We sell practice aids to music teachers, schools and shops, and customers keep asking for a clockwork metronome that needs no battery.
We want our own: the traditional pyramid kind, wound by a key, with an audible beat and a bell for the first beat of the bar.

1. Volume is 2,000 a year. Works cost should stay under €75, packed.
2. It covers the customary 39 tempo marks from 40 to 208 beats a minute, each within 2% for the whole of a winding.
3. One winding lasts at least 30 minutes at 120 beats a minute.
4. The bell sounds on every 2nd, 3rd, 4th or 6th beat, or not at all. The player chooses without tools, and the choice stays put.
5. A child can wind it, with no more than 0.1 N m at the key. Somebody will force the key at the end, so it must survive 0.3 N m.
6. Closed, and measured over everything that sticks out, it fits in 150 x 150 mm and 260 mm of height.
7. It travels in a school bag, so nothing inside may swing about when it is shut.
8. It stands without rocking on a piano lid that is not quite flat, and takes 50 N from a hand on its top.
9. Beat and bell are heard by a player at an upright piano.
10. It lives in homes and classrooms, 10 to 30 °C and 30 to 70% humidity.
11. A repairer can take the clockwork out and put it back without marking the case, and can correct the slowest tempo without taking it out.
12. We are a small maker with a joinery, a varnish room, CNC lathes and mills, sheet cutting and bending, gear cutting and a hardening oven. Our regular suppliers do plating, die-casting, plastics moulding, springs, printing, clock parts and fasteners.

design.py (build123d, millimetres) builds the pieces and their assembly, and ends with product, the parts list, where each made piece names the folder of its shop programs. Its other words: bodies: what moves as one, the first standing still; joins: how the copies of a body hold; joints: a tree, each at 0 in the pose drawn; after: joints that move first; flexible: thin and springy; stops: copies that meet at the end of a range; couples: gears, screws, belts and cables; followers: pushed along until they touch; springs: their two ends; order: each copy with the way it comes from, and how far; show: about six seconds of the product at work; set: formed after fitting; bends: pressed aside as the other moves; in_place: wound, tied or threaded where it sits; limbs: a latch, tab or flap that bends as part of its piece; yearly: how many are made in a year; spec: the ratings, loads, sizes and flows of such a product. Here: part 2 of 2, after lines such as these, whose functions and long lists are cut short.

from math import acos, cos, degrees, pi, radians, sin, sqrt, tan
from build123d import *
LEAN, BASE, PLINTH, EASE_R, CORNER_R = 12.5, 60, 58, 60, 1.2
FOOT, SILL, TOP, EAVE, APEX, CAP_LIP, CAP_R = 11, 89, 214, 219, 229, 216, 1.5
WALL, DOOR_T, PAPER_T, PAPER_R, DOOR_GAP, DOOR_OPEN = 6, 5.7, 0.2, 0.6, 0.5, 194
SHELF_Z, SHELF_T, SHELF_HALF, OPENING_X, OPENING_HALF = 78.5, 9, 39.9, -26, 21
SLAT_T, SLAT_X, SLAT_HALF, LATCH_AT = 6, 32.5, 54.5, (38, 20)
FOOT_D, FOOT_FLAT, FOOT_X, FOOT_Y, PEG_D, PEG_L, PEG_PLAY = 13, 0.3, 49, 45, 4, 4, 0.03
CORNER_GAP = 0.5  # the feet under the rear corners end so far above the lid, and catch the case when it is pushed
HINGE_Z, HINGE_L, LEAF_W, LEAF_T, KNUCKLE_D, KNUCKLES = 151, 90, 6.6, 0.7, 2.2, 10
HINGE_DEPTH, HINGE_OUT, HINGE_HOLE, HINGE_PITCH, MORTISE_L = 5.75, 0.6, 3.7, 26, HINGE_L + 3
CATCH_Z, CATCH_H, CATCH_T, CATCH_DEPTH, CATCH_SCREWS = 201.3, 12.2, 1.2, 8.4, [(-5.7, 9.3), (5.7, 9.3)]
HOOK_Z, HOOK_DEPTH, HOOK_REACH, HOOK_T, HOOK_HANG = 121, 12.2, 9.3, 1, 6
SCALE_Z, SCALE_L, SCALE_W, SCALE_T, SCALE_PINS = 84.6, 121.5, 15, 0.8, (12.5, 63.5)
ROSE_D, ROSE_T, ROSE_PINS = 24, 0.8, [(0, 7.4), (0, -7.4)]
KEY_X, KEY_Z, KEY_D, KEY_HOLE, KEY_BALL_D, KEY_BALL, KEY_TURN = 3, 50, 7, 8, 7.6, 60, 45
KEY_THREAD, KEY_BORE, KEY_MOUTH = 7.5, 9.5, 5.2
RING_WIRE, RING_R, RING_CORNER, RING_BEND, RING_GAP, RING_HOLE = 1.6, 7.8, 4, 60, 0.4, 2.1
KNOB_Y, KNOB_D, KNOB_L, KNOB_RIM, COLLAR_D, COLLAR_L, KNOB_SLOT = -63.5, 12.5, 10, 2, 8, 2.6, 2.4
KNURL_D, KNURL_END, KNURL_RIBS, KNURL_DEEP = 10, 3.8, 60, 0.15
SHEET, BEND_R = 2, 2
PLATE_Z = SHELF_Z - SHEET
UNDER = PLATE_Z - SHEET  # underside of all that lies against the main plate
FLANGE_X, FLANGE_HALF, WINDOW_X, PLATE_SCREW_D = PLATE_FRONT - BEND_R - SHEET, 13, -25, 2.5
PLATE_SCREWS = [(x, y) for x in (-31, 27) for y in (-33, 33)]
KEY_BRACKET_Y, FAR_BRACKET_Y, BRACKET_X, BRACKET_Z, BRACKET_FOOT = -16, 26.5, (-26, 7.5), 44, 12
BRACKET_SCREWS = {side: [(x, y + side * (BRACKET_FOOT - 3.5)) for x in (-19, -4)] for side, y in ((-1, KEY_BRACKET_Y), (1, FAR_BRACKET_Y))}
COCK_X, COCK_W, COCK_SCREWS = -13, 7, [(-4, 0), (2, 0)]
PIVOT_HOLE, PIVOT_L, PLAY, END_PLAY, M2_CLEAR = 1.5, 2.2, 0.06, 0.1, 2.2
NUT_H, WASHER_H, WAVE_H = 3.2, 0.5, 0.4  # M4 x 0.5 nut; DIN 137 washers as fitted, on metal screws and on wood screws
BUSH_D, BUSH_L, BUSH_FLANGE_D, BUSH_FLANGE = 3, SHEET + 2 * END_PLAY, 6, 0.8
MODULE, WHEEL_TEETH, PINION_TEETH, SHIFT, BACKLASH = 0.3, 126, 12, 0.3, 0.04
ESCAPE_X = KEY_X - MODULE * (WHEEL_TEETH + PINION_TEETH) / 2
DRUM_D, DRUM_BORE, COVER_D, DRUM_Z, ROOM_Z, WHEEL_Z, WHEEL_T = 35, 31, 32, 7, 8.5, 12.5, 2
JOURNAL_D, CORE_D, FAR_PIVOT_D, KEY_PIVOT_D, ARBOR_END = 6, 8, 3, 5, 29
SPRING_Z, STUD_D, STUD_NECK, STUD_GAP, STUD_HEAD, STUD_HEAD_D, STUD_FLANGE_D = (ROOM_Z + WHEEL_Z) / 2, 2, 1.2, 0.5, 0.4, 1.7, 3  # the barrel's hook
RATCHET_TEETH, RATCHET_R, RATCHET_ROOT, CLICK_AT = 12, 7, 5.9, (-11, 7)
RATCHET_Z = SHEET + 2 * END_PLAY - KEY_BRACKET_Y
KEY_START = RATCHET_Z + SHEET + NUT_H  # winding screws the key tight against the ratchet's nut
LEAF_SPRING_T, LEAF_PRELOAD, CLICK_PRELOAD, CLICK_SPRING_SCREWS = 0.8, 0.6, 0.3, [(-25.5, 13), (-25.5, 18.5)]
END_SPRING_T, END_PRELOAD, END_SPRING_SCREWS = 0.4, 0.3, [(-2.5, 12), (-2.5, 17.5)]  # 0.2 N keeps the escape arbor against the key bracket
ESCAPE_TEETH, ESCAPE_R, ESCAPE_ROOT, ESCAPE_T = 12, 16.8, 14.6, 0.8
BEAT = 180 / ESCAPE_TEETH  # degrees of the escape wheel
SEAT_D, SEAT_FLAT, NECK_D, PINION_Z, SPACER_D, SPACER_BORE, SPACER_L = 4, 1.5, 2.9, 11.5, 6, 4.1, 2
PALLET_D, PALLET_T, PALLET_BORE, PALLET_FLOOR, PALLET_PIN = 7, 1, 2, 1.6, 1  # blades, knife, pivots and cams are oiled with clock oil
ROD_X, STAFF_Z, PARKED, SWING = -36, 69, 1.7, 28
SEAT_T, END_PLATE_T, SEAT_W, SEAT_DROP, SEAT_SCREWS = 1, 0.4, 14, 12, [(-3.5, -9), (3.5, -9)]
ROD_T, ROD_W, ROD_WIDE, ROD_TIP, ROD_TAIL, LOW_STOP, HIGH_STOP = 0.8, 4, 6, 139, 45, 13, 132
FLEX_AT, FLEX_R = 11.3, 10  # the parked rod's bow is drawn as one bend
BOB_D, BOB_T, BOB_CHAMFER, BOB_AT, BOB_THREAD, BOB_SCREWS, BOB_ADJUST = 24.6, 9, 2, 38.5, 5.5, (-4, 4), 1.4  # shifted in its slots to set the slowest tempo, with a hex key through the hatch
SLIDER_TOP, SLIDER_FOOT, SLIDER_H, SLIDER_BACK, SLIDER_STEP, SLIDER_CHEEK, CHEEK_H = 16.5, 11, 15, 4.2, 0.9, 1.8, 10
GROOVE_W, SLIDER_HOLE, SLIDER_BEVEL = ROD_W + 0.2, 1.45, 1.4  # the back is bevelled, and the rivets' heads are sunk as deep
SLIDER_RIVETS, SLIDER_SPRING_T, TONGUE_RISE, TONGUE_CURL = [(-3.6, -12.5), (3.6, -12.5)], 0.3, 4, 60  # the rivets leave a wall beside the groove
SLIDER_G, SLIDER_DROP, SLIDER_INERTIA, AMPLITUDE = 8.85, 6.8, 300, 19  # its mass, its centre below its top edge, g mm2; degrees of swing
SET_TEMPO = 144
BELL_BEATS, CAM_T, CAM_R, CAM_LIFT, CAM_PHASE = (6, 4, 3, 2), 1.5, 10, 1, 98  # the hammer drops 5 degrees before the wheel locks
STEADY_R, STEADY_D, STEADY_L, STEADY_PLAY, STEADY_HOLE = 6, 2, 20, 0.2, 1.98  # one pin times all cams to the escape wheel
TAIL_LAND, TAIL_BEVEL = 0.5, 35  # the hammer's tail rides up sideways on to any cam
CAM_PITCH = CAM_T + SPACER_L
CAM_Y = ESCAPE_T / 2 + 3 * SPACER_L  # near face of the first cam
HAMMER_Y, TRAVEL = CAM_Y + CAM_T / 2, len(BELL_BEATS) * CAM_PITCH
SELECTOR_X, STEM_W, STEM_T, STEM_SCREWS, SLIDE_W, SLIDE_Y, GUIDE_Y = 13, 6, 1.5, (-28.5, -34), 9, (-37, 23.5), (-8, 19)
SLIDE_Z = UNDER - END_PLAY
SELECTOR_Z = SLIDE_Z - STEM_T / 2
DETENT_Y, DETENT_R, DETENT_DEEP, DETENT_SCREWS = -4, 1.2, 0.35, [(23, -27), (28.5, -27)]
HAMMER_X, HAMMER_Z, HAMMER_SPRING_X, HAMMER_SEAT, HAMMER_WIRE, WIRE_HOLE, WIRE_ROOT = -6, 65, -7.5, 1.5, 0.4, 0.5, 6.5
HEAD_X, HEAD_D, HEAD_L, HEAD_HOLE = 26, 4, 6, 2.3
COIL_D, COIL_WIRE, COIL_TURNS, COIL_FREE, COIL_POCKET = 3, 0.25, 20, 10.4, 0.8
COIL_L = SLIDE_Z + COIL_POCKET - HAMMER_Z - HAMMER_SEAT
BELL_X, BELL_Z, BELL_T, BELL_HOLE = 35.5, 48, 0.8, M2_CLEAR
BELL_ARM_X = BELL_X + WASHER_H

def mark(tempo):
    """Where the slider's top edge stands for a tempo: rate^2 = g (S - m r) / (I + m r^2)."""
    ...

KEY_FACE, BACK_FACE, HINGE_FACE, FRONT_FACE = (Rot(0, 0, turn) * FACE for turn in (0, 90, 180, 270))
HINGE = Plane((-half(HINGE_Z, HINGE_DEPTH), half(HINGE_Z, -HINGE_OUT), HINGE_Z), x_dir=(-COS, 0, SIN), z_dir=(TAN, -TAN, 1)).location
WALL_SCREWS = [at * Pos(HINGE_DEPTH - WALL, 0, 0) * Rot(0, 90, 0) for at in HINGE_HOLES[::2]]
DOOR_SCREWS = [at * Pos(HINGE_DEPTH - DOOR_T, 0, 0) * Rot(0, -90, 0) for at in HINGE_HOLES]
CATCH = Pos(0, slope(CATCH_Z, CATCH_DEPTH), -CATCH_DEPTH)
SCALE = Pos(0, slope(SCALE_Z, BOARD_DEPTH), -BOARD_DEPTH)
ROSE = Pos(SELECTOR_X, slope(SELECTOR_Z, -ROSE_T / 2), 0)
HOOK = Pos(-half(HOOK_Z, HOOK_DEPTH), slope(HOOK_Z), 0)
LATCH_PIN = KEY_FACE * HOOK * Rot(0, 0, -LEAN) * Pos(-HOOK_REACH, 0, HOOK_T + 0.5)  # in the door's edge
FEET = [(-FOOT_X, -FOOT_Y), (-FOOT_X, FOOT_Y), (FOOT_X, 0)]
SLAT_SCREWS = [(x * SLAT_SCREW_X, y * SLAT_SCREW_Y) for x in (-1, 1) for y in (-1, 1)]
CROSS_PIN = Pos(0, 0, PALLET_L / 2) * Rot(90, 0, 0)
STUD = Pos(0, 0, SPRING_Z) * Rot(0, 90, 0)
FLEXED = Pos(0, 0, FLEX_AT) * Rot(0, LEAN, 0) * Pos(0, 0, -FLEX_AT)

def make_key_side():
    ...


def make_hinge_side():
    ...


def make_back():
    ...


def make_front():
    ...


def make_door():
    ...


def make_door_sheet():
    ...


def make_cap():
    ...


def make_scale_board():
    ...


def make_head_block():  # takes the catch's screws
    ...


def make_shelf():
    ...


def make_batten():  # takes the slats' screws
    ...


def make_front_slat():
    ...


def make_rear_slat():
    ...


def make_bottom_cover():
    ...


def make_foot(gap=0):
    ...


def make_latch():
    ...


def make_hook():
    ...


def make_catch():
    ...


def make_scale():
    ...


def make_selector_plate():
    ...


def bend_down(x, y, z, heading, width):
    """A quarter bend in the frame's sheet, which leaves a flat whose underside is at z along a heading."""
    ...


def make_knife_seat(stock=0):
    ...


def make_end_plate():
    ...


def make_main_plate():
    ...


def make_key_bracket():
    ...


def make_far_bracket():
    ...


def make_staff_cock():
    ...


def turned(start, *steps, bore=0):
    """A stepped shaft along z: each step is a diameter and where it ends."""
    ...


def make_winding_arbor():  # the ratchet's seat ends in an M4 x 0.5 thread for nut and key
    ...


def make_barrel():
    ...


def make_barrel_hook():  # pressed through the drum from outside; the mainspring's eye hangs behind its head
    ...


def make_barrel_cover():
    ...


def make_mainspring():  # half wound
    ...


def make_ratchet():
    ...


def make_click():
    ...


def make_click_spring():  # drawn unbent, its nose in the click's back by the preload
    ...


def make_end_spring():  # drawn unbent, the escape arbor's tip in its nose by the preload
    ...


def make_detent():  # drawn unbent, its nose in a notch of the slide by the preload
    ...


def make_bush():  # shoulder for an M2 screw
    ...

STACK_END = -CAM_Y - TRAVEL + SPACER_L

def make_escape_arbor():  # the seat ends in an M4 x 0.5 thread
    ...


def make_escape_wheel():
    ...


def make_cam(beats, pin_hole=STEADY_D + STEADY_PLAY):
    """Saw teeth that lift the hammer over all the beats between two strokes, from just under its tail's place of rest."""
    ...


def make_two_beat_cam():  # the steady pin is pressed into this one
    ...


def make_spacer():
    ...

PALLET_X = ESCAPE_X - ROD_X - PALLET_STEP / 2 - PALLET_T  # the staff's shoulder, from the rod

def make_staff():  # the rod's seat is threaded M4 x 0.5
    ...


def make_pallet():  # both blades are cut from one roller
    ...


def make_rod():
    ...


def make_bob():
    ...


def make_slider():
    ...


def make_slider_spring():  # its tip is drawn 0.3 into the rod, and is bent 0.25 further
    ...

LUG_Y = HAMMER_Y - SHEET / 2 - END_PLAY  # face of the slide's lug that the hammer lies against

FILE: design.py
def make_selector_slide():
    lug_w, arm_w, edge = 7, 10, SELECTOR_X + SLIDE_W / 2
    with BuildPart() as slide:
        with BuildSketch():
            with Locations((SELECTOR_X, SLIDE_Y[0])):
                RectangleRounded(SLIDE_W, SLIDE_Y[1] - SLIDE_Y[0], 1.5, align=(Align.CENTER, Align.MIN))
            with Locations((SELECTOR_X, LUG_Y - SHEET)):  # arm over the hammer
                Rectangle(SELECTOR_X - HAMMER_X - HAMMER_SPRING_X + 2.7, 8.3, align=(Align.MAX, Align.MIN))
            with Locations((SELECTOR_X, HAMMER_Y)):  # arm to the bell
                Rectangle(BELL_ARM_X - BEND_R - SELECTOR_X, arm_w, align=(Align.MIN, Align.CENTER))
            with Locations((HAMMER_X, LUG_Y + BEND_R + 0.8)):  # reliefs beside the lug
                Rectangle(lug_w + 3, 6, align=(Align.CENTER, Align.MAX), mode=Mode.SUBTRACT)
            with Locations((HAMMER_X, LUG_Y + BEND_R)):
                Rectangle(lug_w, 1, align=(Align.CENTER, Align.MIN))
            with Locations(*[(SELECTOR_X, y - TRAVEL / 2) for y in GUIDE_Y]):
                SlotCenterToCenter(TRAVEL, BUSH_D + 0.15, rotation=90, mode=Mode.SUBTRACT)
            with Locations(*[(edge + DETENT_R - DETENT_DEEP, DETENT_Y - k * CAM_PITCH) for k in range(len(BELL_BEATS) + 1)]):
                Circle(DETENT_R, mode=Mode.SUBTRACT)
            with Locations(*[(SELECTOR_X, y) for y in STEM_SCREWS]):
                Circle(1, mode=Mode.SUBTRACT)  # M2
        extrude(amount=SHEET)
        with Locations(upward(HAMMER_X + HAMMER_SPRING_X, HAMMER_Y, 0)):  # seat of the hammer spring
            Hole(COIL_D / 2 + 0.1, COIL_POCKET)
        add(bend_down(HAMMER_X, LUG_Y + BEND_R, 0, -90, lug_w))
        add(bend_down(BELL_ARM_X - BEND_R, HAMMER_Y, 0, 0, arm_w))
        for plane, u, z, width in ((Plane.XZ.offset(-LUG_Y), HAMMER_X, HAMMER_Z, lug_w), (Plane.YZ.offset(BELL_ARM_X), HAMMER_Y, BELL_Z, arm_w)):
            with BuildSketch(plane), Locations((u, z - SLIDE_Z)):
                Rectangle(width, SLIDE_Z - BEND_R - z, align=(Align.CENTER, Align.MIN))
                Circle(width / 2)
                Circle(1, mode=Mode.SUBTRACT)  # M2
            extrude(amount=SHEET)
    return slide.part


def make_selector_stem():
    start, end = KNOB_Y - KNOB_SLOT, STEM_SCREWS[0] + 2.7
    with BuildPart() as stem:
        with BuildSketch():
            with Locations((0, start)):
                Rectangle(STEM_W, end - start, align=(Align.CENTER, Align.MIN))
            fillet(vertices().group_by(Axis.Y)[-1], 1)
            with Locations(*[(0, y) for y in STEM_SCREWS]):
                Circle(M2_CLEAR / 2, mode=Mode.SUBTRACT)
        extrude(amount=STEM_T)
    return stem.part


KNOB_WIDEST = KNURL_END + sqrt(KNOB_RIM**2 - (KNOB_RIM - (KNOB_D - KNURL_D) / 2) ** 2)


def knob_blank():
    with BuildPart() as blank:
        with BuildSketch(Plane.XZ):
            with BuildLine():
                back = Polyline((0, KNOB_L), (0, 0), (COLLAR_D / 2, 0), (COLLAR_D / 2, COLLAR_L), (KNURL_D / 2, COLLAR_L), (KNURL_D / 2, KNURL_END))
                RadiusArc(back @ 1, (KNOB_D / 2, KNOB_WIDEST), -KNOB_RIM)
                rim = JernArc((KNOB_D / 2, KNOB_WIDEST), (0, 1), KNOB_RIM, 25)
                TangentArc((0, KNOB_L), rim @ 1, tangent=(1, 0))
            make_face()
        revolve(axis=Axis.Z)
    return blank.part


def make_knob():
    with BuildPart() as knob:
        add(knob_blank())
        with BuildSketch(Plane.XY.offset(COLLAR_L)), PolarLocations(KNURL_D / 2, KNURL_RIBS):
            RegularPolygon(KNURL_DEEP, 4)
        extrude(amount=KNURL_END - COLLAR_L, mode=Mode.SUBTRACT)
        Box(KNOB_D, STEM_T + 0.1, 2 * KNOB_SLOT, mode=Mode.SUBTRACT)
    return knob.part


TAIL = ESCAPE_X - HAMMER_X, KEY_Z + CAM_R - CAM_LIFT - HAMMER_Z


def hammer_blank():
    (x, y), heel = TAIL, SLIDE_Z - HAMMER_Z
    with BuildPart() as blank:
        with BuildSketch():
            Polygon((x, y), (x + 0.2, y), (x + 3.5, y + 3.8), (0, -1.7), (WIRE_ROOT, -1.7), (WIRE_ROOT, 3), (9, heel), (7, heel), (3.5, HAMMER_SEAT), (x + 1, HAMMER_SEAT), (x, 0), align=None)
            with Locations((HAMMER_SPRING_X, HAMMER_SEAT)):  # peg for the spring
                Rectangle(1.2, 3)
            Circle(3.2)
            Circle(BUSH_D / 2, mode=Mode.SUBTRACT)
        extrude(amount=SHEET / 2, both=True)
    return blank.part


def make_hammer_lever():
    x, y = TAIL
    with BuildPart() as lever:
        add(hammer_blank())
        with BuildSketch(Plane.YZ):  # bevels of the tail
            for side in (-1, 1):
                Polygon((y, side * TAIL_LAND / 2), (y + 2, side * (TAIL_LAND / 2 + 2 * tan(radians(TAIL_BEVEL)))), (y, side * SHEET), align=None)
        extrude(amount=x - 1, mode=Mode.SUBTRACT)
        with Locations(Pos(WIRE_ROOT, 0, 0) * Rot(0, 90, 0)):
            Hole(WIRE_HOLE / 2, 2.3)
    return lever.part


WIRE_START = WIRE_ROOT - 2
WIRE_L = HEAD_X - HAMMER_X - WIRE_START


def make_hammer_wire():  # whips the head over its last millimetre on to the bell
    return turned(0, (HAMMER_WIRE, WIRE_L))


def make_hammer_head():
    with BuildPart() as head:
        add(turned(0, (HEAD_D, HEAD_L)))
        fillet(edges().group_by(Axis.Z)[-1], 1.5)
        with Locations(Pos(-HEAD_D / 2, 0, HEAD_HOLE) * Rot(0, -90, 0)):
            Hole(WIRE_HOLE / 2, HEAD_D / 2 + 0.2)
    return head.part


def make_hammer_spring():
    return turned(0, (COIL_D, COIL_L), bore=COIL_D - 2 * COIL_WIRE)


def bell_line(t):
    """The bell's section from crown to mouth, t inside its outer face."""
    with BuildLine() as line:
        crown = Line((BELL_HOLE / 2, t), (6, t))
        dome = JernArc(crown @ 1, (1, 0), 32 - t, 20)
        skirt = JernArc(dome @ 1, dome % 1, 8.4 - t, 66)
        PolarLine(skirt @ 1, 2.7, 86)
    return line.line


def make_bell():  # hangs on an M2 screw
    with BuildPart() as bell:
        with BuildSketch(Plane.XZ):
            trace(bell_line(BELL_T / 2), BELL_T)
        revolve(axis=Axis.Z)
    return bell.part


def make_key():
    with BuildPart() as key:
        with BuildSketch(Plane.XZ):
            r = KEY_D / 2
            Polygon((0, KEY_START), (r, KEY_START), (r, KEY_BALL - 6.6), (r - 0.3, KEY_BALL - 6.3), (r, KEY_BALL - 6), (r, KEY_BALL - 5), (r - 0.9, KEY_BALL - 2.7), (0, KEY_BALL - 2.7), align=None)
            with Locations((0, KEY_BALL)):
                Circle(KEY_BALL_D / 2)
            split(bisect_by=Plane.YZ)
        revolve(axis=Axis.Z)
        with Locations((0, 0, KEY_START)):
            Hole(SEAT_D / 2, KEY_THREAD)  # M4 x 0.5
            Hole(1.75, KEY_BORE)
        with Locations(upward(0, 0, KEY_START)):  # finds the arbor
            CounterSinkHole(SEAT_D / 2, KEY_MOUTH / 2, 1, 90)
        with Locations(Pos(0, 0, KEY_BALL) * Rot(0, 0, KEY_TURN) * Rot(0, 90, 0)):
            Hole(RING_HOLE / 2)
    return key.part


RING_FLAT = (RING_R - RING_CORNER) * sin(radians(RING_BEND))  # half the straight that lies in the key


def make_ring():
    with BuildPart() as ring:
        with BuildLine() as path:
            end = Line((RING_GAP / 2, 0), (RING_FLAT, 0))
            for r, angle in ((RING_CORNER, RING_BEND), (RING_R, 360 - 2 * RING_BEND), (RING_CORNER, RING_BEND)):
                end = JernArc(end @ 1, end % 1, r, -angle)
            Line(end @ 1, (-RING_GAP / 2, 0))
        with BuildSketch(Plane.YZ.offset(RING_GAP / 2)):
            Circle(RING_WIRE / 2)
        sweep(path=path.wire())
    return ring.part

# Bought parts
def hinge_leaf(face, first):
    """One leaf of the piano hinge along z, with every other knuckle; face is the x of its middle plane."""
    with BuildPart() as leaf:
        with Locations((face, KNUCKLE_D / 2 + 0.1, 0)):
            Box(LEAF_T, LEAF_W - KNUCKLE_D / 2 - 0.1, HINGE_L, align=(Align.CENTER, Align.MIN, Align.CENTER))
        pitch = HINGE_L / KNUCKLES
        for z in (pitch * (k + 0.5) - HINGE_L / 2 for k in range(first, KNUCKLES, 2)):
            with Locations((0, 0, z)):
                Cylinder(KNUCKLE_D / 2, pitch - 0.2)
            with Locations((face, 0.9, z)):
                Box(LEAF_T, 0.8, pitch - 0.2)
        Cylinder(0.5 if first else 0.45, HINGE_L, mode=Mode.SUBTRACT if first else Mode.ADD)
        with Locations(*[HINGE.inverse() * at for at in (DOOR_SCREWS if first else WALL_SCREWS)]):
            CounterSinkHole(0.9, 1.6, 1, 90)
    return leaf.part


def revolved(*points):
    with BuildPart() as part:
        with BuildSketch(Plane.XZ):
            Polygon(*points, align=None)
        revolve(axis=Axis.Z)
    return part.part


def wood_screw(d, length):
    with BuildPart() as screw:
        add(revolved((0, 0), (0, -length), (0.05 * d, -length), (d / 2, 1.2 * d - length), (d / 2, -d / 2), (d, 0)))
        Box(2 * d, d / 4, d / 2, rotation=(0, 0, 50), mode=Mode.SUBTRACT)
    return screw.part


def dome(d, height):
    with BuildPart() as head:
        with BuildSketch(Plane.XZ):
            with BuildLine():
                Polyline((0, height), (0, 0), (d / 2, 0))
                TangentArc((0, height), (d / 2, 0), tangent=(1, 0))
            make_face()
        revolve(axis=Axis.Z)
    return head.part


def nail(d, length, head):
    return dome(head, head / 4) + revolved((0, 0), (0, -length), (d / 2, d - length), (d / 2, 0))


def round_screw(d, length):
    return nail(d, length, 2 * d) - Pos(0, 0, d / 2) * Box(2 * d, d / 4, d / 2)


def pan_screw(d, length):
    return revolved((0, 0.8 * d), (0, -length), (d / 2, -length), (d / 2, 0), (d, 0), (d, 0.36 * d), (0.6 * d, 0.8 * d))


def rivet(d, grip):
    """A mushroom head in front, the closing head behind."""
    return turned(-grip, (d, 0)) + dome(2.3 * d, 0.5 * d) + Pos(0, 0, -grip) * Rot(180, 0, 0) * dome(1.85 * d, 0.6 * d)


def nut(d, flats, height):
    with BuildPart() as hexagon:
        with BuildSketch():
            RegularPolygon(flats / 2, 6, major_radius=False)
            Circle(d / 2, mode=Mode.SUBTRACT)
        extrude(amount=height)
    return hexagon.part


def across(x, z, at=0):
    """A frame on an arbor: its z points toward the key, and starts at a place along it."""
    return Pos(x, -at, z) * Rot(90, 0, 0)


def upward(x, y, z):
    """The frame of a screw that is driven from below."""
    return Pos(x, y, z) * Rot(180, 0, 0)


OPEN = HINGE * Rot(0, 0, -DOOR_OPEN) * HINGE.inverse()
ARBOR, ESCAPE, HAMMER = across(KEY_X, KEY_Z), across(ESCAPE_X, KEY_Z), across(HAMMER_X, HAMMER_Z, -HAMMER_Y)
CLICK = ARBOR * Pos(*CLICK_AT, SHEET - KEY_BRACKET_Y)
PENDULUM = Pos(ROD_X, 0, STAFF_Z) * Rot(PARKED, 0, 0)
STAFF = PENDULUM * Rot(0, 90, 0)
SLIDER = PENDULUM * FLEXED * Pos(ROD_T / 2, 0, mark(SET_TEMPO)) * Rot(0, -90, 0) * Rot(0, 0, -90)
BELL = Pos(BELL_X, HAMMER_Y, BELL_Z) * Rot(0, -90, 0)
LUG = across(HAMMER_X, HAMMER_Z, -LUG_Y) * Rot(180, 0, 0)
RING = ARBOR * Pos(0, 0, KEY_BALL) * Rot(0, 0, KEY_TURN)
BUSHES = [*[upward(SELECTOR_X, y, PLATE_Z) for y in GUIDE_Y], CLICK, LUG]

LATCHES = [Rot(0, 0, turn) * upward(*LATCH_AT, FOOT) for turn in (180, 0)]
PIVOTS = [at * Pos(0, 0, HOOK_T) for at in (KEY_FACE * HOOK, *LATCHES)]
SEAT = Pos(FLANGE_X, 0, STAFF_Z) * Rot(90, -90, 0)
END_SPRING = ARBOR * Pos(0, 0, -FAR_BRACKET_Y - SHEET - END_SPRING_T)
COIL = Pos(HAMMER_X + HAMMER_SPRING_X, HAMMER_Y, HAMMER_Z + HAMMER_SEAT)

if __name__ == "__main__":
    foot, corner_foot, batten, latch, bush, spacer = make_foot(), make_foot(CORNER_GAP), make_batten(), make_latch(), make_bush(), make_spacer()
    screw, hinge_screw, door_screw, pivot_screw = wood_screw(1.6, 6), wood_screw(1.6, 8), wood_screw(1.6, 5), round_screw(1.6, 6)
    plate_screw, slat_screw, bob_screw = wood_screw(PLATE_SCREW_D, 10), wood_screw(2, 12), turned(-5, (2, 0), (3.8, 2))
    m2x3, m2x4, m2x5, pin, m4_nut = pan_screw(2, 3), pan_screw(2, 4), pan_screw(2, 5), nail(1, 4, 2.4), nut(4, 7, NUT_H)
    wave, m2_washer, m4_washer = turned(0, (4, WAVE_H), bore=1.8), turned(0, (5, WASHER_H), bore=2.2), turned(0, (9, WASHER_H), bore=4.3)
    slider_rivet = rivet(1.4, SLIDER_BACK - SLIDER_BEVEL + SLIDER_STEP + SLIDER_SPRING_T)
    assembly = Compound(children=[
        KEY_FACE * make_key_side(),  # Key side-1
        HINGE_FACE * make_hinge_side(),  # Hinge side-1
        BACK_FACE * make_back(),  # Back-1
        FRONT_FACE * make_front(),  # Front-1
        Pos(0, 0, TOP) * make_cap(),  # Cap-1
        Pos(0, 0, SHELF_Z) * make_shelf(),  # Shelf-1
        FRONT_FACE * make_scale_board(),  # Scale board-1
        FRONT_FACE * make_head_block(),  # Head block-1
        Pos(0, 0, FOOT) * Rot(0, 0, 180) * make_front_slat(),  # Front slat-1
        Pos(0, 0, FOOT) * make_rear_slat(),  # Rear slat-1
        *[Pos(0, 0, FOOT + SLAT_T) * Rot(0, 0, turn) * batten for turn in (180, 0)],  # Batten
        *[upward(x, y, FOOT) * slat_screw for x, y in SLAT_SCREWS],  # Slat screw
        Pos(0, 0, FOOT) * make_bottom_cover(),  # Bottom cover-1
        *[Pos(x, y) * foot for x, y in FEET],  # Foot
        *[Pos(FOOT_X, y) * corner_foot for y in (-FOOT_Y, FOOT_Y)],  # Corner foot
        *[at * latch for at in LATCHES],  # Latch
        OPEN * FRONT_FACE * make_door(),  # Door-1
        OPEN * FRONT_FACE * Pos(0, 0, -DOOR_T - PAPER_T) * make_door_sheet(),  # Door sheet-1
        HINGE * hinge_leaf(HINGE_DEPTH - WALL - LEAF_T / 2, 0),  # Case leaf-1
        OPEN * HINGE * hinge_leaf(HINGE_DEPTH - DOOR_T + LEAF_T / 2, 1),  # Door leaf-1
        *[at * hinge_screw for at in WALL_SCREWS],  # Hinge screw
        *[OPEN * at * door_screw for at in DOOR_SCREWS],  # Door screw
        OPEN * LATCH_PIN * nail(1.2, 8, 2.4),  # Door pin-1
        KEY_FACE * HOOK * Rot(0, 0, HOOK_HANG) * make_hook(),  # Hook-1
        *[at * wave for at in PIVOTS],  # Wave washer
        *[at * Pos(0, 0, WAVE_H) * pivot_screw for at in PIVOTS],  # Pivot screw
        FRONT_FACE * CATCH * make_catch(),  # Catch-1
        *[FRONT_FACE * CATCH * Pos(x, y, CATCH_T) * screw for x, y in CATCH_SCREWS],  # Catch screw
        FRONT_FACE * SCALE * make_scale(),  # Scale-1
        *[FRONT_FACE * SCALE * Pos(0, y, SCALE_T) * pin for y in SCALE_PINS],  # Pin
        KEY_FACE * ROSE * make_selector_plate(),  # Selector plate-1
        *[KEY_FACE * ROSE * Pos(x, y, ROSE_T) * pin for x, y in ROSE_PINS],  # Pin
        Pos(0, 0, PLATE_Z) * make_main_plate(),  # Main plate-1
        *[upward(x, y, PLATE_Z) * plate_screw for x, y in PLATE_SCREWS],  # Plate screw
        Pos(0, 0, UNDER) * make_key_bracket(),  # Key bracket-1
        Pos(0, 0, UNDER) * make_far_bracket(),  # Far bracket-1
        Pos(0, 0, UNDER) * make_staff_cock(),  # Staff cock-1
        SEAT * make_knife_seat(),  # Knife seat-1
        SEAT * Pos(0, 0, SEAT_T) * make_end_plate(),  # End plate-1
        *[SEAT * Pos(x, y, SEAT_T + END_PLATE_T) * m2x3 for x, y in SEAT_SCREWS],  # Seat screw
        *[upward(x, y, UNDER) * m2x4 for x, y in BRACKET_SCREWS[-1] + BRACKET_SCREWS[1] + COCK_SCREWS],  # Frame screw
        ARBOR * make_winding_arbor(),  # Winding arbor-1
        ARBOR * make_barrel(),  # Barrel-1
        ARBOR * make_barrel_cover(),  # Barrel cover-1
        ARBOR * STUD * make_barrel_hook(),  # Barrel hook-1
        ARBOR * Pos(0, 0, SPRING_Z) * make_mainspring(),  # Mainspring-1
        ARBOR * Pos(0, 0, RATCHET_Z) * make_ratchet(),  # Ratchet-1
        ARBOR * Pos(0, 0, RATCHET_Z + SHEET) * m4_nut,  # Ratchet nut-1
        CLICK * Pos(0, 0, END_PLAY) * make_click(),  # Click-1
        ARBOR * Pos(0, 0, SHEET - KEY_BRACKET_Y) * make_click_spring(),  # Click spring-1
        *[ARBOR * Pos(x, y, SHEET + LEAF_SPRING_T - KEY_BRACKET_Y) * m2x3 for x, y in CLICK_SPRING_SCREWS],  # Spring screw
        *[at * bush for at in BUSHES],  # Bush
        *[at * Pos(0, 0, BUSH_L + BUSH_FLANGE) * m2x5 for at in BUSHES],  # Bush screw
        ARBOR * make_key(),  # Key-1
        RING * make_ring(),  # Ring-1
        ESCAPE * make_escape_arbor(),  # Escape arbor-1
        ESCAPE * Pos(0, 0, -ESCAPE_T / 2) * make_escape_wheel(),  # Escape wheel-1
        ESCAPE * Pos(0, 0, -CAM_Y - CAM_T) * make_cam(6),  # Six-beat cam-1
        ESCAPE * Pos(0, 0, -CAM_Y - CAM_T - CAM_PITCH) * make_cam(4),  # Four-beat cam-1
        ESCAPE * Pos(0, 0, -CAM_Y - CAM_T - 2 * CAM_PITCH) * make_cam(3),  # Three-beat cam-1
        ESCAPE * Pos(0, 0, -CAM_Y - CAM_T - 3 * CAM_PITCH) * make_two_beat_cam(),  # Two-beat cam-1
        ESCAPE * Pos(-STEADY_R, 0, STACK_END) * turned(0, (STEADY_D, STEADY_L)),  # Steady pin-1
        *[ESCAPE * Pos(0, 0, -CAM_Y + k * (SPACER_L if k > 0 else CAM_PITCH)) * spacer for k in range(2, -4, -1)],  # Spacer
        ESCAPE * Pos(0, 0, STACK_END - WASHER_H) * m4_washer,  # Cam washer-1
        ESCAPE * Pos(0, 0, STACK_END - WASHER_H - NUT_H) * m4_nut,  # Cam nut-1
        STAFF * make_staff(),  # Staff-1
        STAFF * Pos(0, 0, PALLET_X) * make_pallet(),  # Pallet-1
        STAFF * Pos(0, 0, PALLET_X) * CROSS_PIN * turned(-3, (PALLET_PIN, 3)),  # Pallet pin-1
        PENDULUM * make_rod(),  # Rod-1
        STAFF * Pos(0, 0, ROD_T / 2) * m4_washer,  # Rod washer-1
        STAFF * Pos(0, 0, ROD_T / 2 + WASHER_H) * m4_nut,  # Rod nut-1
        PENDULUM * Pos(-ROD_T / 2, 0, -BOB_AT) * Rot(0, -90, 0) * make_bob(),  # Bob-1
        *[STAFF * Pos(BOB_AT, y, ROD_T / 2) * m2_washer for y in BOB_SCREWS],  # Bob washer
        *[STAFF * Pos(BOB_AT, y, ROD_T / 2 + WASHER_H) * bob_screw for y in BOB_SCREWS],  # Bob screw
        SLIDER * make_slider(),  # Slider-1
        SLIDER * Pos(0, 0, SLIDER_STEP) * make_slider_spring(),  # Slider spring-1
        *[SLIDER * Pos(x, y, SLIDER_STEP + SLIDER_SPRING_T) * slider_rivet for x, y in SLIDER_RIVETS],  # Slider rivet
        Pos(0, 0, SLIDE_Z) * make_selector_slide(),  # Selector slide-1
        Pos(SELECTOR_X, 0, SLIDE_Z - STEM_T) * make_selector_stem(),  # Selector stem-1
        *[upward(SELECTOR_X, y, SLIDE_Z - STEM_T) * m2_washer for y in STEM_SCREWS],  # Stem washer
        *[upward(SELECTOR_X, y, SLIDE_Z - STEM_T - WASHER_H) * m2x4 for y in STEM_SCREWS],  # Stem screw
        across(SELECTOR_X, SELECTOR_Z, -KNOB_Y) * make_knob(),  # Knob-1
        Pos(0, 0, PLATE_Z - LEAF_SPRING_T) * make_detent(),  # Detent-1
        *[upward(x, y, PLATE_Z - LEAF_SPRING_T) * m2x3 for x, y in DETENT_SCREWS],  # Spring screw
        END_SPRING * make_end_spring(),  # End spring-1
        *[END_SPRING * upward(x, y, 0) * m2x3 for x, y in END_SPRING_SCREWS],  # Spring screw
        HAMMER * make_hammer_lever(),  # Hammer lever-1
        HAMMER * Pos(WIRE_START, 0, 0) * Rot(0, 90, 0) * make_hammer_wire(),  # Hammer wire-1
        Pos(HEAD_X, HAMMER_Y, HAMMER_Z - HEAD_HOLE) * make_hammer_head(),  # Hammer head-1
        COIL * make_hammer_spring(),  # Hammer spring-1
        BELL * make_bell(),  # Bell-1
        BELL * Pos(0, 0, -WASHER_H) * m2_washer,  # Bell washer-1
        BELL * Pos(0, 0, BELL_T) * m2x4,  # Bell screw-1
    ])


def made(material, finish, *names, **more):
    return {name: {"folder": name.lower().replace(" ", "_").replace("-", "_"), "material": material, "finish": finish, **more} for name in names}


def copies(name, first, last=None):
    return [f"{name}-{k}" for k in (range(first, last + 1) if last else range(1, first + 1))]


def one(*names):
    return [f"{name}-1" for name in names]


def point(place, x=0, y=0, z=0):
    return list((place * Pos(x, y, z)).position)


def way(place, x=0, y=0, z=1):
    return list((place * Pos(x, y, z)).position - place.position)


def put(names, direction, travel):
    return {"put": names.split(", ") if isinstance(names, str) else names, "from": direction, "travel": travel}


def joint(name, on, place, kind="hinge", **more):
    return {"name": name, "type": kind, "on": on, "moves": name, "at": point(place), "axis": way(place), **more}


UP, DOWN, FRONT, REAR, NEAR, FAR = [0, 0, 1], [0, 0, -1], [-1, 0, 0], [1, 0, 0], [0, -1, 0], [0, 1, 0]
CAMS = one("Six-beat cam", "Four-beat cam", "Three-beat cam", "Two-beat cam")
BRIGHT, STEEL = "nickel", "free-cutting steel 11SMnPb30"
HINGE_UNIT = {"bought": "piano hinge 13 x 90", "material": "steel DC01", "finish": BRIGHT}
FINE_NUT = {"bought": "nut DIN 934 M4x0.5", "material": "mild steel S235", "finish": "zinc steel",
            "threads": [{"male": False, "d": SEAT_D, "pitch": 0.5, "from": [0, 0, 0], "to": [0, 0, NUT_H]}]}
FREED, PRESSED = {"flex": -LEAN}, 0.25  # pressed back so far, the rod's tip leaves its nest
SLIDER_RANGE = [LOW_STOP + SLIDER_H - mark(SET_TEMPO), HIGH_STOP - mark(SET_TEMPO)]
ALONG_ROD, INSIDE = PENDULUM * FLEXED, way(OPEN * FRONT_FACE, z=-1)

product = {
    "name": "Pyramid metronome with bell",
    "yearly": 2000,
    "pieces": {
        **made("mahogany", "mahogany", "Key side", "Hinge side", "Back", "Front", "Door", "Cap", "Front slat", "Rear slat", "Foot", "Corner foot"),
        **made("plywood", "black paint", "Shelf", "Scale board"),
        **made("beech", "black paint", "Head block"),
        **made("beech", "beech", "Batten"),

        **made("plywood", "mahogany", "Bottom cover"),
        **made("card", "#b8995a card", "Door sheet"),
        **made("ABS", "#d8cc8c plastic", "Scale"),
        **made("brass C260", BRIGHT, "Catch", "Hook", "Selector plate"),
        **made("spring steel", BRIGHT, "Selector stem"),
        **made("stainless spring steel 301", "stainless steel", "Ring"),
        **made("brass C360", BRIGHT, "Key", "Knob", "Slider"),
        **made("brass C260", "brass", "Latch", "Main plate", "Key bracket", "Far bracket", "Staff cock", "Escape wheel", "Bell"),
        **made("brass C260", "brass", *[cam[:-2] for cam in CAMS]),
        **made("brass C360", "brass", "Barrel", "Barrel cover", "Spacer", "Bush", "Bob", "Hammer head"),
        **made(STEEL, "steel", "Winding arbor", "Escape arbor", "Barrel hook"),
        **made("steel DC01", "zinc steel", "Selector slide", "Hammer lever"),
        **made("case-hardening steel 16MnCr5", "steel", "Pallet", "Staff"),
        **made("spring steel", "blackened steel", "Rod", "Ratchet", "Click"),
        **made("spring steel", "steel", "Hammer wire", "Hammer spring", "Knife seat", "End plate"),
        **made("spring steel", "blackened steel", "Slider spring", "Click spring", "End spring", "Detent", flexible=True),
        "Mainspring": {"bought": "clock mainspring 3.5 x 0.12 x 2400, inner tab, outer eye", "material": "spring steel", "finish": "blackened steel", "flexible": True},
        "Case leaf": HINGE_UNIT, "Door leaf": HINGE_UNIT,
        "Hinge screw": {"bought": "WOOD 1.6x8", "finish": "brass"},
        "Catch screw": {"bought": "WOOD 1.6x6", "finish": "brass"},
        "Door screw": {"bought": "WOOD 1.6x5", "finish": "brass"},
        "Plate screw": {"bought": "WOOD 2.5x10"}, "Slat screw": {"bought": "WOOD 2x12"},
        "Pivot screw": {"bought": "round-head wood screw 1.6x6", "material": "mild steel S235", "finish": "blackened steel",
                        "threads": [{"male": True, "d": 1.6, "pitch": -0.7, "from": [0, 0, -1], "to": [0, 0, -6]}]},
        "Wave washer": {"bought": "wave washer DIN 137 A1.6", "material": "spring steel", "finish": "steel", "flexible": True},
        "Pin": {"bought": "round-head nail 1 x 4", "material": "mild steel S235", "finish": "steel"},
        "Door pin": {"bought": "round-head nail 1.2 x 8", "material": "mild steel S235", "finish": BRIGHT},
        "Spring screw": {"bought": "ISO7045 M2x3"}, "Seat screw": {"bought": "ISO7045 M2x3"}, "Bush screw": {"bought": "ISO7045 M2x5"}, "Bob screw": {"bought": "ISO4762 M2x5"},
        "Steady pin": {"bought": "ISO2338 2x20"}, "Pallet pin": {"bought": "spring pin ISO 8752 1 x 6", "material": "spring steel", "finish": "blackened steel"},
        **{name: {"bought": "ISO7045 M2x4"} for name in ("Frame screw", "Stem screw", "Bell screw")},
        **{name: FINE_NUT for name in ("Ratchet nut", "Cam nut", "Rod nut")},
        **{name: {"bought": f"DIN137 M{d}"} for name, d in (("Stem washer", 2), ("Bell washer", 2), ("Bob washer", 2), ("Cam washer", 4), ("Rod washer", 4))},
        "Slider rivet": {"bought": "mushroom-head rivet DIN 674 1.4 x 6", "material": "brass C260", "finish": "brass", "set": True},
    },

    "bodies": {
        "case": one("Key side"),
        "door": one("Door", "Door sheet", "Door leaf", "Door pin") + copies("Door screw", 7),
        "hook": one("Hook"),
        "front latch": ["Latch-1"],
        "rear latch": ["Latch-2"],
        "cover": one("Bottom cover"),
        "key": one("Winding arbor", "Ratchet", "Ratchet nut", "Key"),
        "ring": one("Ring"),
        "click": one("Click"),
        "barrel": one("Barrel", "Barrel cover", "Barrel hook"),
        "escape": one("Escape arbor", "Escape wheel", "Steady pin", "Cam washer", "Cam nut") + CAMS + copies("Spacer", 6),
        "pendulum": one("Staff", "Rod", "Rod washer", "Rod nut", "Bob", "Pallet", "Pallet pin") + copies("Bob washer", 2) + copies("Bob screw", 2),
        "slider": one("Slider", "Slider spring") + copies("Slider rivet", 2),
        "selector": one("Selector slide", "Selector stem", "Knob", "Bell", "Bell washer", "Bell screw") + copies("Stem washer", 2) + copies("Stem screw", 2) + ["Bush-4", "Bush screw-4"],
        "hammer": one("Hammer lever", "Hammer wire", "Hammer head"),
    },
    "joins": [
        *[[*one(part, side), "glue"] for side in ("Key side", "Hinge side") for part in ("Front", "Back", "Cap", "Shelf", "Scale board", "Head block")],
        *[[batten, side, "glue"] for batten, side in zip(copies("Batten", 2), one("Key side", "Hinge side"))],
        *[[*one(a, b), "glue"] for a, b in (("Head block", "Scale board"), ("Cap", "Head block"), ("Cap", "Back"), ("Scale board", "Shelf"), ("Door sheet", "Door"))],
        *[[foot, slat, "glue"] for foot, slat in zip(copies("Foot", 3), one("Front slat", "Front slat", "Rear slat"))],
        *[[foot, "Rear slat-1", "glue"] for foot in copies("Corner foot", 2)],
        *[[*one(a, b), "solder"] for a, b in (("Knob", "Selector stem"), ("Hammer wire", "Hammer lever"), ("Hammer head", "Hammer wire"))],
        *[[*one(a, b), "press"] for a, b in (("Barrel cover", "Barrel"), ("Barrel hook", "Barrel"), ("Steady pin", "Two-beat cam"), ("Pallet pin", "Staff"), ("Pallet pin", "Pallet"))],
    ],
    "limbs": [{"name": "flex", "of": "Rod-1", "box": [[-5, -5, FLEX_AT], [40, 5, ROD_TIP]],
               "at": point(PENDULUM, z=FLEX_AT), "axis": way(PENDULUM, 0, 1, 0), "range": [-LEAN, PRESSED], "after": {"pendulum": -PARKED}}],  # the rod is straight when free and bows all along to park
    "joints": [
        joint("door", "case", HINGE, range=[0, DOOR_OPEN], holds_by="hand"),
        joint("hook", "case", KEY_FACE * HOOK, holds_by=one("Wave washer", "Hook")),
        joint("front latch", "case", LATCHES[0], holds_by=["Wave washer-2", "Latch-1"]),
        joint("rear latch", "case", LATCHES[1], holds_by=["Wave washer-3", "Latch-2"]),
        joint("cover", "case", upward(0, 0, FOOT), "slide", range=[0, SLAT_T + 2], comes_out=True, holds_by="hand", after={"front latch": 90, "rear latch": 90}),
        joint("key", "case", ARBOR, holds_by=one("Click", "Ratchet")),  # it winds clockwise only, and turned back the key unscrews
        joint("ring", "key", RING * Rot(0, 90, 0), slack=True),
        joint("click", "case", CLICK, range=[-1, 10]),
        joint("barrel", "case", ARBOR),  # it runs on the winding arbor, which stands still meanwhile
        joint("escape", "case", ESCAPE),
        joint("pendulum", "case", STAFF, range=[-SWING - PARKED, SWING - PARKED], after=FREED),
        joint("slider", "flex", ALONG_ROD, "slide", range=SLIDER_RANGE, holds_by=["Slider spring-1", "flex"]),
        joint("selector", "case", across(SELECTOR_X, SELECTOR_Z), "slide", range=[-TRAVEL, 0], holds_by=one("Detent", "Selector slide")),
        joint("hammer", "selector", HAMMER, range=[-8, 0]),
    ],
    "stops": [
        *[{"joint": "pendulum", "at": side * SWING - PARKED, "between": one("Rod", "Main plate")} for side in (-1, 1)],
        *[{"joint": "slider", "at": at, "between": ["Slider-1", "flex"]} for at in SLIDER_RANGE],
        *[{"joint": "selector", "at": at, "between": ["Selector slide-1", "Bush-1"]} for at in (-TRAVEL, 0)],
        {"joint": "door", "at": DOOR_OPEN, "between": one("Door", "Hinge side")},
        {"joint": "hammer", "at": 0, "between": one("Hammer lever", "Selector slide")},
    ],
    "couples": [{"follows": "barrel", "drive": "escape", "ratio": -PINION_TEETH / WHEEL_TEETH, "between": one("Barrel", "Escape arbor")}],
    "followers": [
        {"joint": "escape", "between": one("Escape wheel", "Pallet"), "toward": 1, "runs_on": 2 * BEAT},
        {"joint": "click", "between": one("Click", "Ratchet"), "toward": -1},
        {"joint": "hammer", "between": ["Hammer lever-1", *CAMS], "toward": 1},
    ],
    "bends": [one("Click spring", "Click"), one("End spring", "Escape arbor"), one("Detent", "Selector slide"), ["Slider spring-1", "flex"]],
    "springs": [
        {"copy": "Mainspring-1", "from": ["key", point(ARBOR, CORE_D / 2 - 0.5, 0, SPRING_Z)], "to": ["barrel", point(ARBOR, DRUM_BORE / 2 - 0.1, STUD_NECK / 2, SPRING_Z)]},
        {"copy": "Hammer spring-1", "from": ["hammer", point(COIL)], "to": ["selector", point(COIL, z=COIL_L)]},
    ],
    "order": [
        {"put": one("Shelf")}, put(one("Scale board"), UP, 10), put(one("Head block"), FRONT, 20), put(one("Scale"), way(FRONT_FACE), 10), put(copies("Pin", 2), way(FRONT_FACE), 10),
        put(one("Key side"), NEAR, 30), put(one("Hinge side"), FAR, 30), put(one("Back"), REAR, 30), put(one("Front"), FRONT, 30), put(one("Cap"), UP, 10), put(copies("Batten", 2), DOWN, 20),
        {"group": "barrel", "steps": [
            {"put": one("Barrel")}, put(one("Barrel hook"), REAR, 10), put(one("Winding arbor"), FAR, 40), {"put": one("Mainspring"), "in_place": "wound"}, put(one("Barrel cover"), FAR, 40)]},
        {"group": "escape", "steps": [{"put": one("Escape arbor")}, *[put([copy], FAR, 35) for copy in (
            "Escape wheel-1", *copies("Spacer", 3), CAMS[0], "Spacer-4", CAMS[1], "Spacer-5", CAMS[2], "Spacer-6", CAMS[3])],
            put(one("Steady pin"), NEAR, 25), put(one("Cam washer"), FAR, 35), put(one("Cam nut"), FAR, 35)]},
        {"group": "train", "steps": [
            {"put": one("Key bracket")}, put("@barrel", FAR, 40), put("@escape", FAR, 70), put(one("Far bracket"), FAR, 10),
            *[put(names, NEAR, 20) for names in ("Ratchet-1", "Ratchet nut-1", "Click-1", "Bush-3", "Bush screw-3", "Click spring-1", copies("Spring screw", 2))],
            put(one("End spring"), FAR, 10), put(copies("Spring screw", 5, 6), FAR, 10)]},
        {"group": "pendulum", "steps": [
            {"put": one("Rod")}, put(one("Slider"), way(SLIDER, z=-1), 10), put(one("Slider spring"), way(SLIDER), 10), put(copies("Slider rivet", 2), way(SLIDER), 10),
            put(one("Bob"), FRONT, 10), put(copies("Bob washer", 2), REAR, 15), put(copies("Bob screw", 2), REAR, 15),
            put(one("Staff"), FRONT, 30), put(one("Rod washer"), REAR, 30), put(one("Rod nut"), REAR, 30), put(one("Pallet"), REAR, 15), put(one("Pallet pin"), way(STAFF * CROSS_PIN), 10)]},
        {"group": "hammer", "steps": [{"put": one("Hammer lever")}, put(one("Hammer wire"), REAR, 10), put(one("Hammer head"), REAR, 10)]},
        {"group": "selector", "steps": [
            {"put": one("Selector slide")}, put(one("Bell washer"), DOWN, 15), put(one("Bell"), DOWN, 50), put(one("Bell screw"), FRONT, 20),
            put(one("Hammer spring"), DOWN, 15), {"put": ["@hammer"], "path": [[0, 0, -2], [-20, 0, -20]]}, put("Bush-4", FAR, 10), put("Bush screw-4", FAR, 10)]},
        {"group": "movement", "steps": [
            {"put": one("Main plate")}, {"put": ["@pendulum"], "path": [[3.8, 0, 0], way(PENDULUM, z=-11), way(ALONG_ROD, z=-140)]},
            put(one("Staff cock"), REAR, 50), put(copies("Frame screw", 5, 6), DOWN, 10),
            put(one("Knife seat"), FRONT, 10), put(one("End plate"), FRONT, 10), put(copies("Seat screw", 2), FRONT, 10),
            put("@selector", DOWN, 20), put(copies("Bush", 2), DOWN, 10), put(copies("Bush screw", 2), DOWN, 10),
            put(one("Detent"), REAR, 20), put(copies("Spring screw", 3, 4), DOWN, 10),
            put("@train", DOWN, 60), put(copies("Frame screw", 4), DOWN, 10)]},
        put("@movement", way(FRONT_FACE, 0, -1, 0), 210), put(copies("Plate screw", 4), DOWN, 70),
        put(one("Catch"), way(FRONT_FACE), 20), put(copies("Catch screw", 2), way(FRONT_FACE), 20),
        put(one("Selector plate"), way(KEY_FACE), 10), put(copies("Pin", 3, 4), way(KEY_FACE), 10),
        {"group": "knob", "steps": [{"put": one("Selector stem")}, put(one("Knob"), NEAR, 10)]},
        put("@knob", NEAR, 40), put(copies("Stem washer", 2), DOWN, 70), put(copies("Stem screw", 2), DOWN, 70),
        put(one("Key"), NEAR, 40), {"put": one("Ring"), "in_place": "opened"},
        put(one("Front slat", "Rear slat"), DOWN, 15), put(copies("Slat screw", 4), DOWN, 15), put(copies("Foot", 3) + copies("Corner foot", 2), DOWN, 10),
        put(one("Bottom cover"), DOWN, 20), put(copies("Latch", 2), DOWN, 15), put(copies("Wave washer", 2, 3), DOWN, 15), put(copies("Pivot screw", 2, 3), DOWN, 15),
        {"group": "door", "steps": [
            {"put": one("Door")}, put(one("Door pin"), way(OPEN * LATCH_PIN), 15), put(one("Case leaf", "Door leaf"), INSIDE, 15), put(copies("Door screw", 7), INSIDE, 15), put(one("Door sheet"), INSIDE, 15)]},
        put("@door", way(FRONT_FACE), 40), put(copies("Hinge screw", 4), way(FRONT_FACE), 15),
        put(one("Hook"), way(KEY_FACE), 10), put("Wave washer-1", way(KEY_FACE), 10), put("Pivot screw-1", way(KEY_FACE), 10),
    ],
    "spec": {"size": [2 * PLINTH, None, APEX], "loads": [{"joint": "key", "newton_metres": 0.3}]},
    "show": [
        {"move": {"key": -370}, "seconds": 0.7}, {"move": {"key": -361}, "seconds": 0.1},
        {"move": {"flex": PRESSED}, "seconds": 0.1}, {"move": {"pendulum": -PARKED}, "seconds": 0.2}, {"move": FREED, "seconds": 0.5},
        *[{"move": {"pendulum": (-1) ** beat * AMPLITUDE - PARKED}, "seconds": 60 / SET_TEMPO} for beat in range(1, 13)],
    ],
}
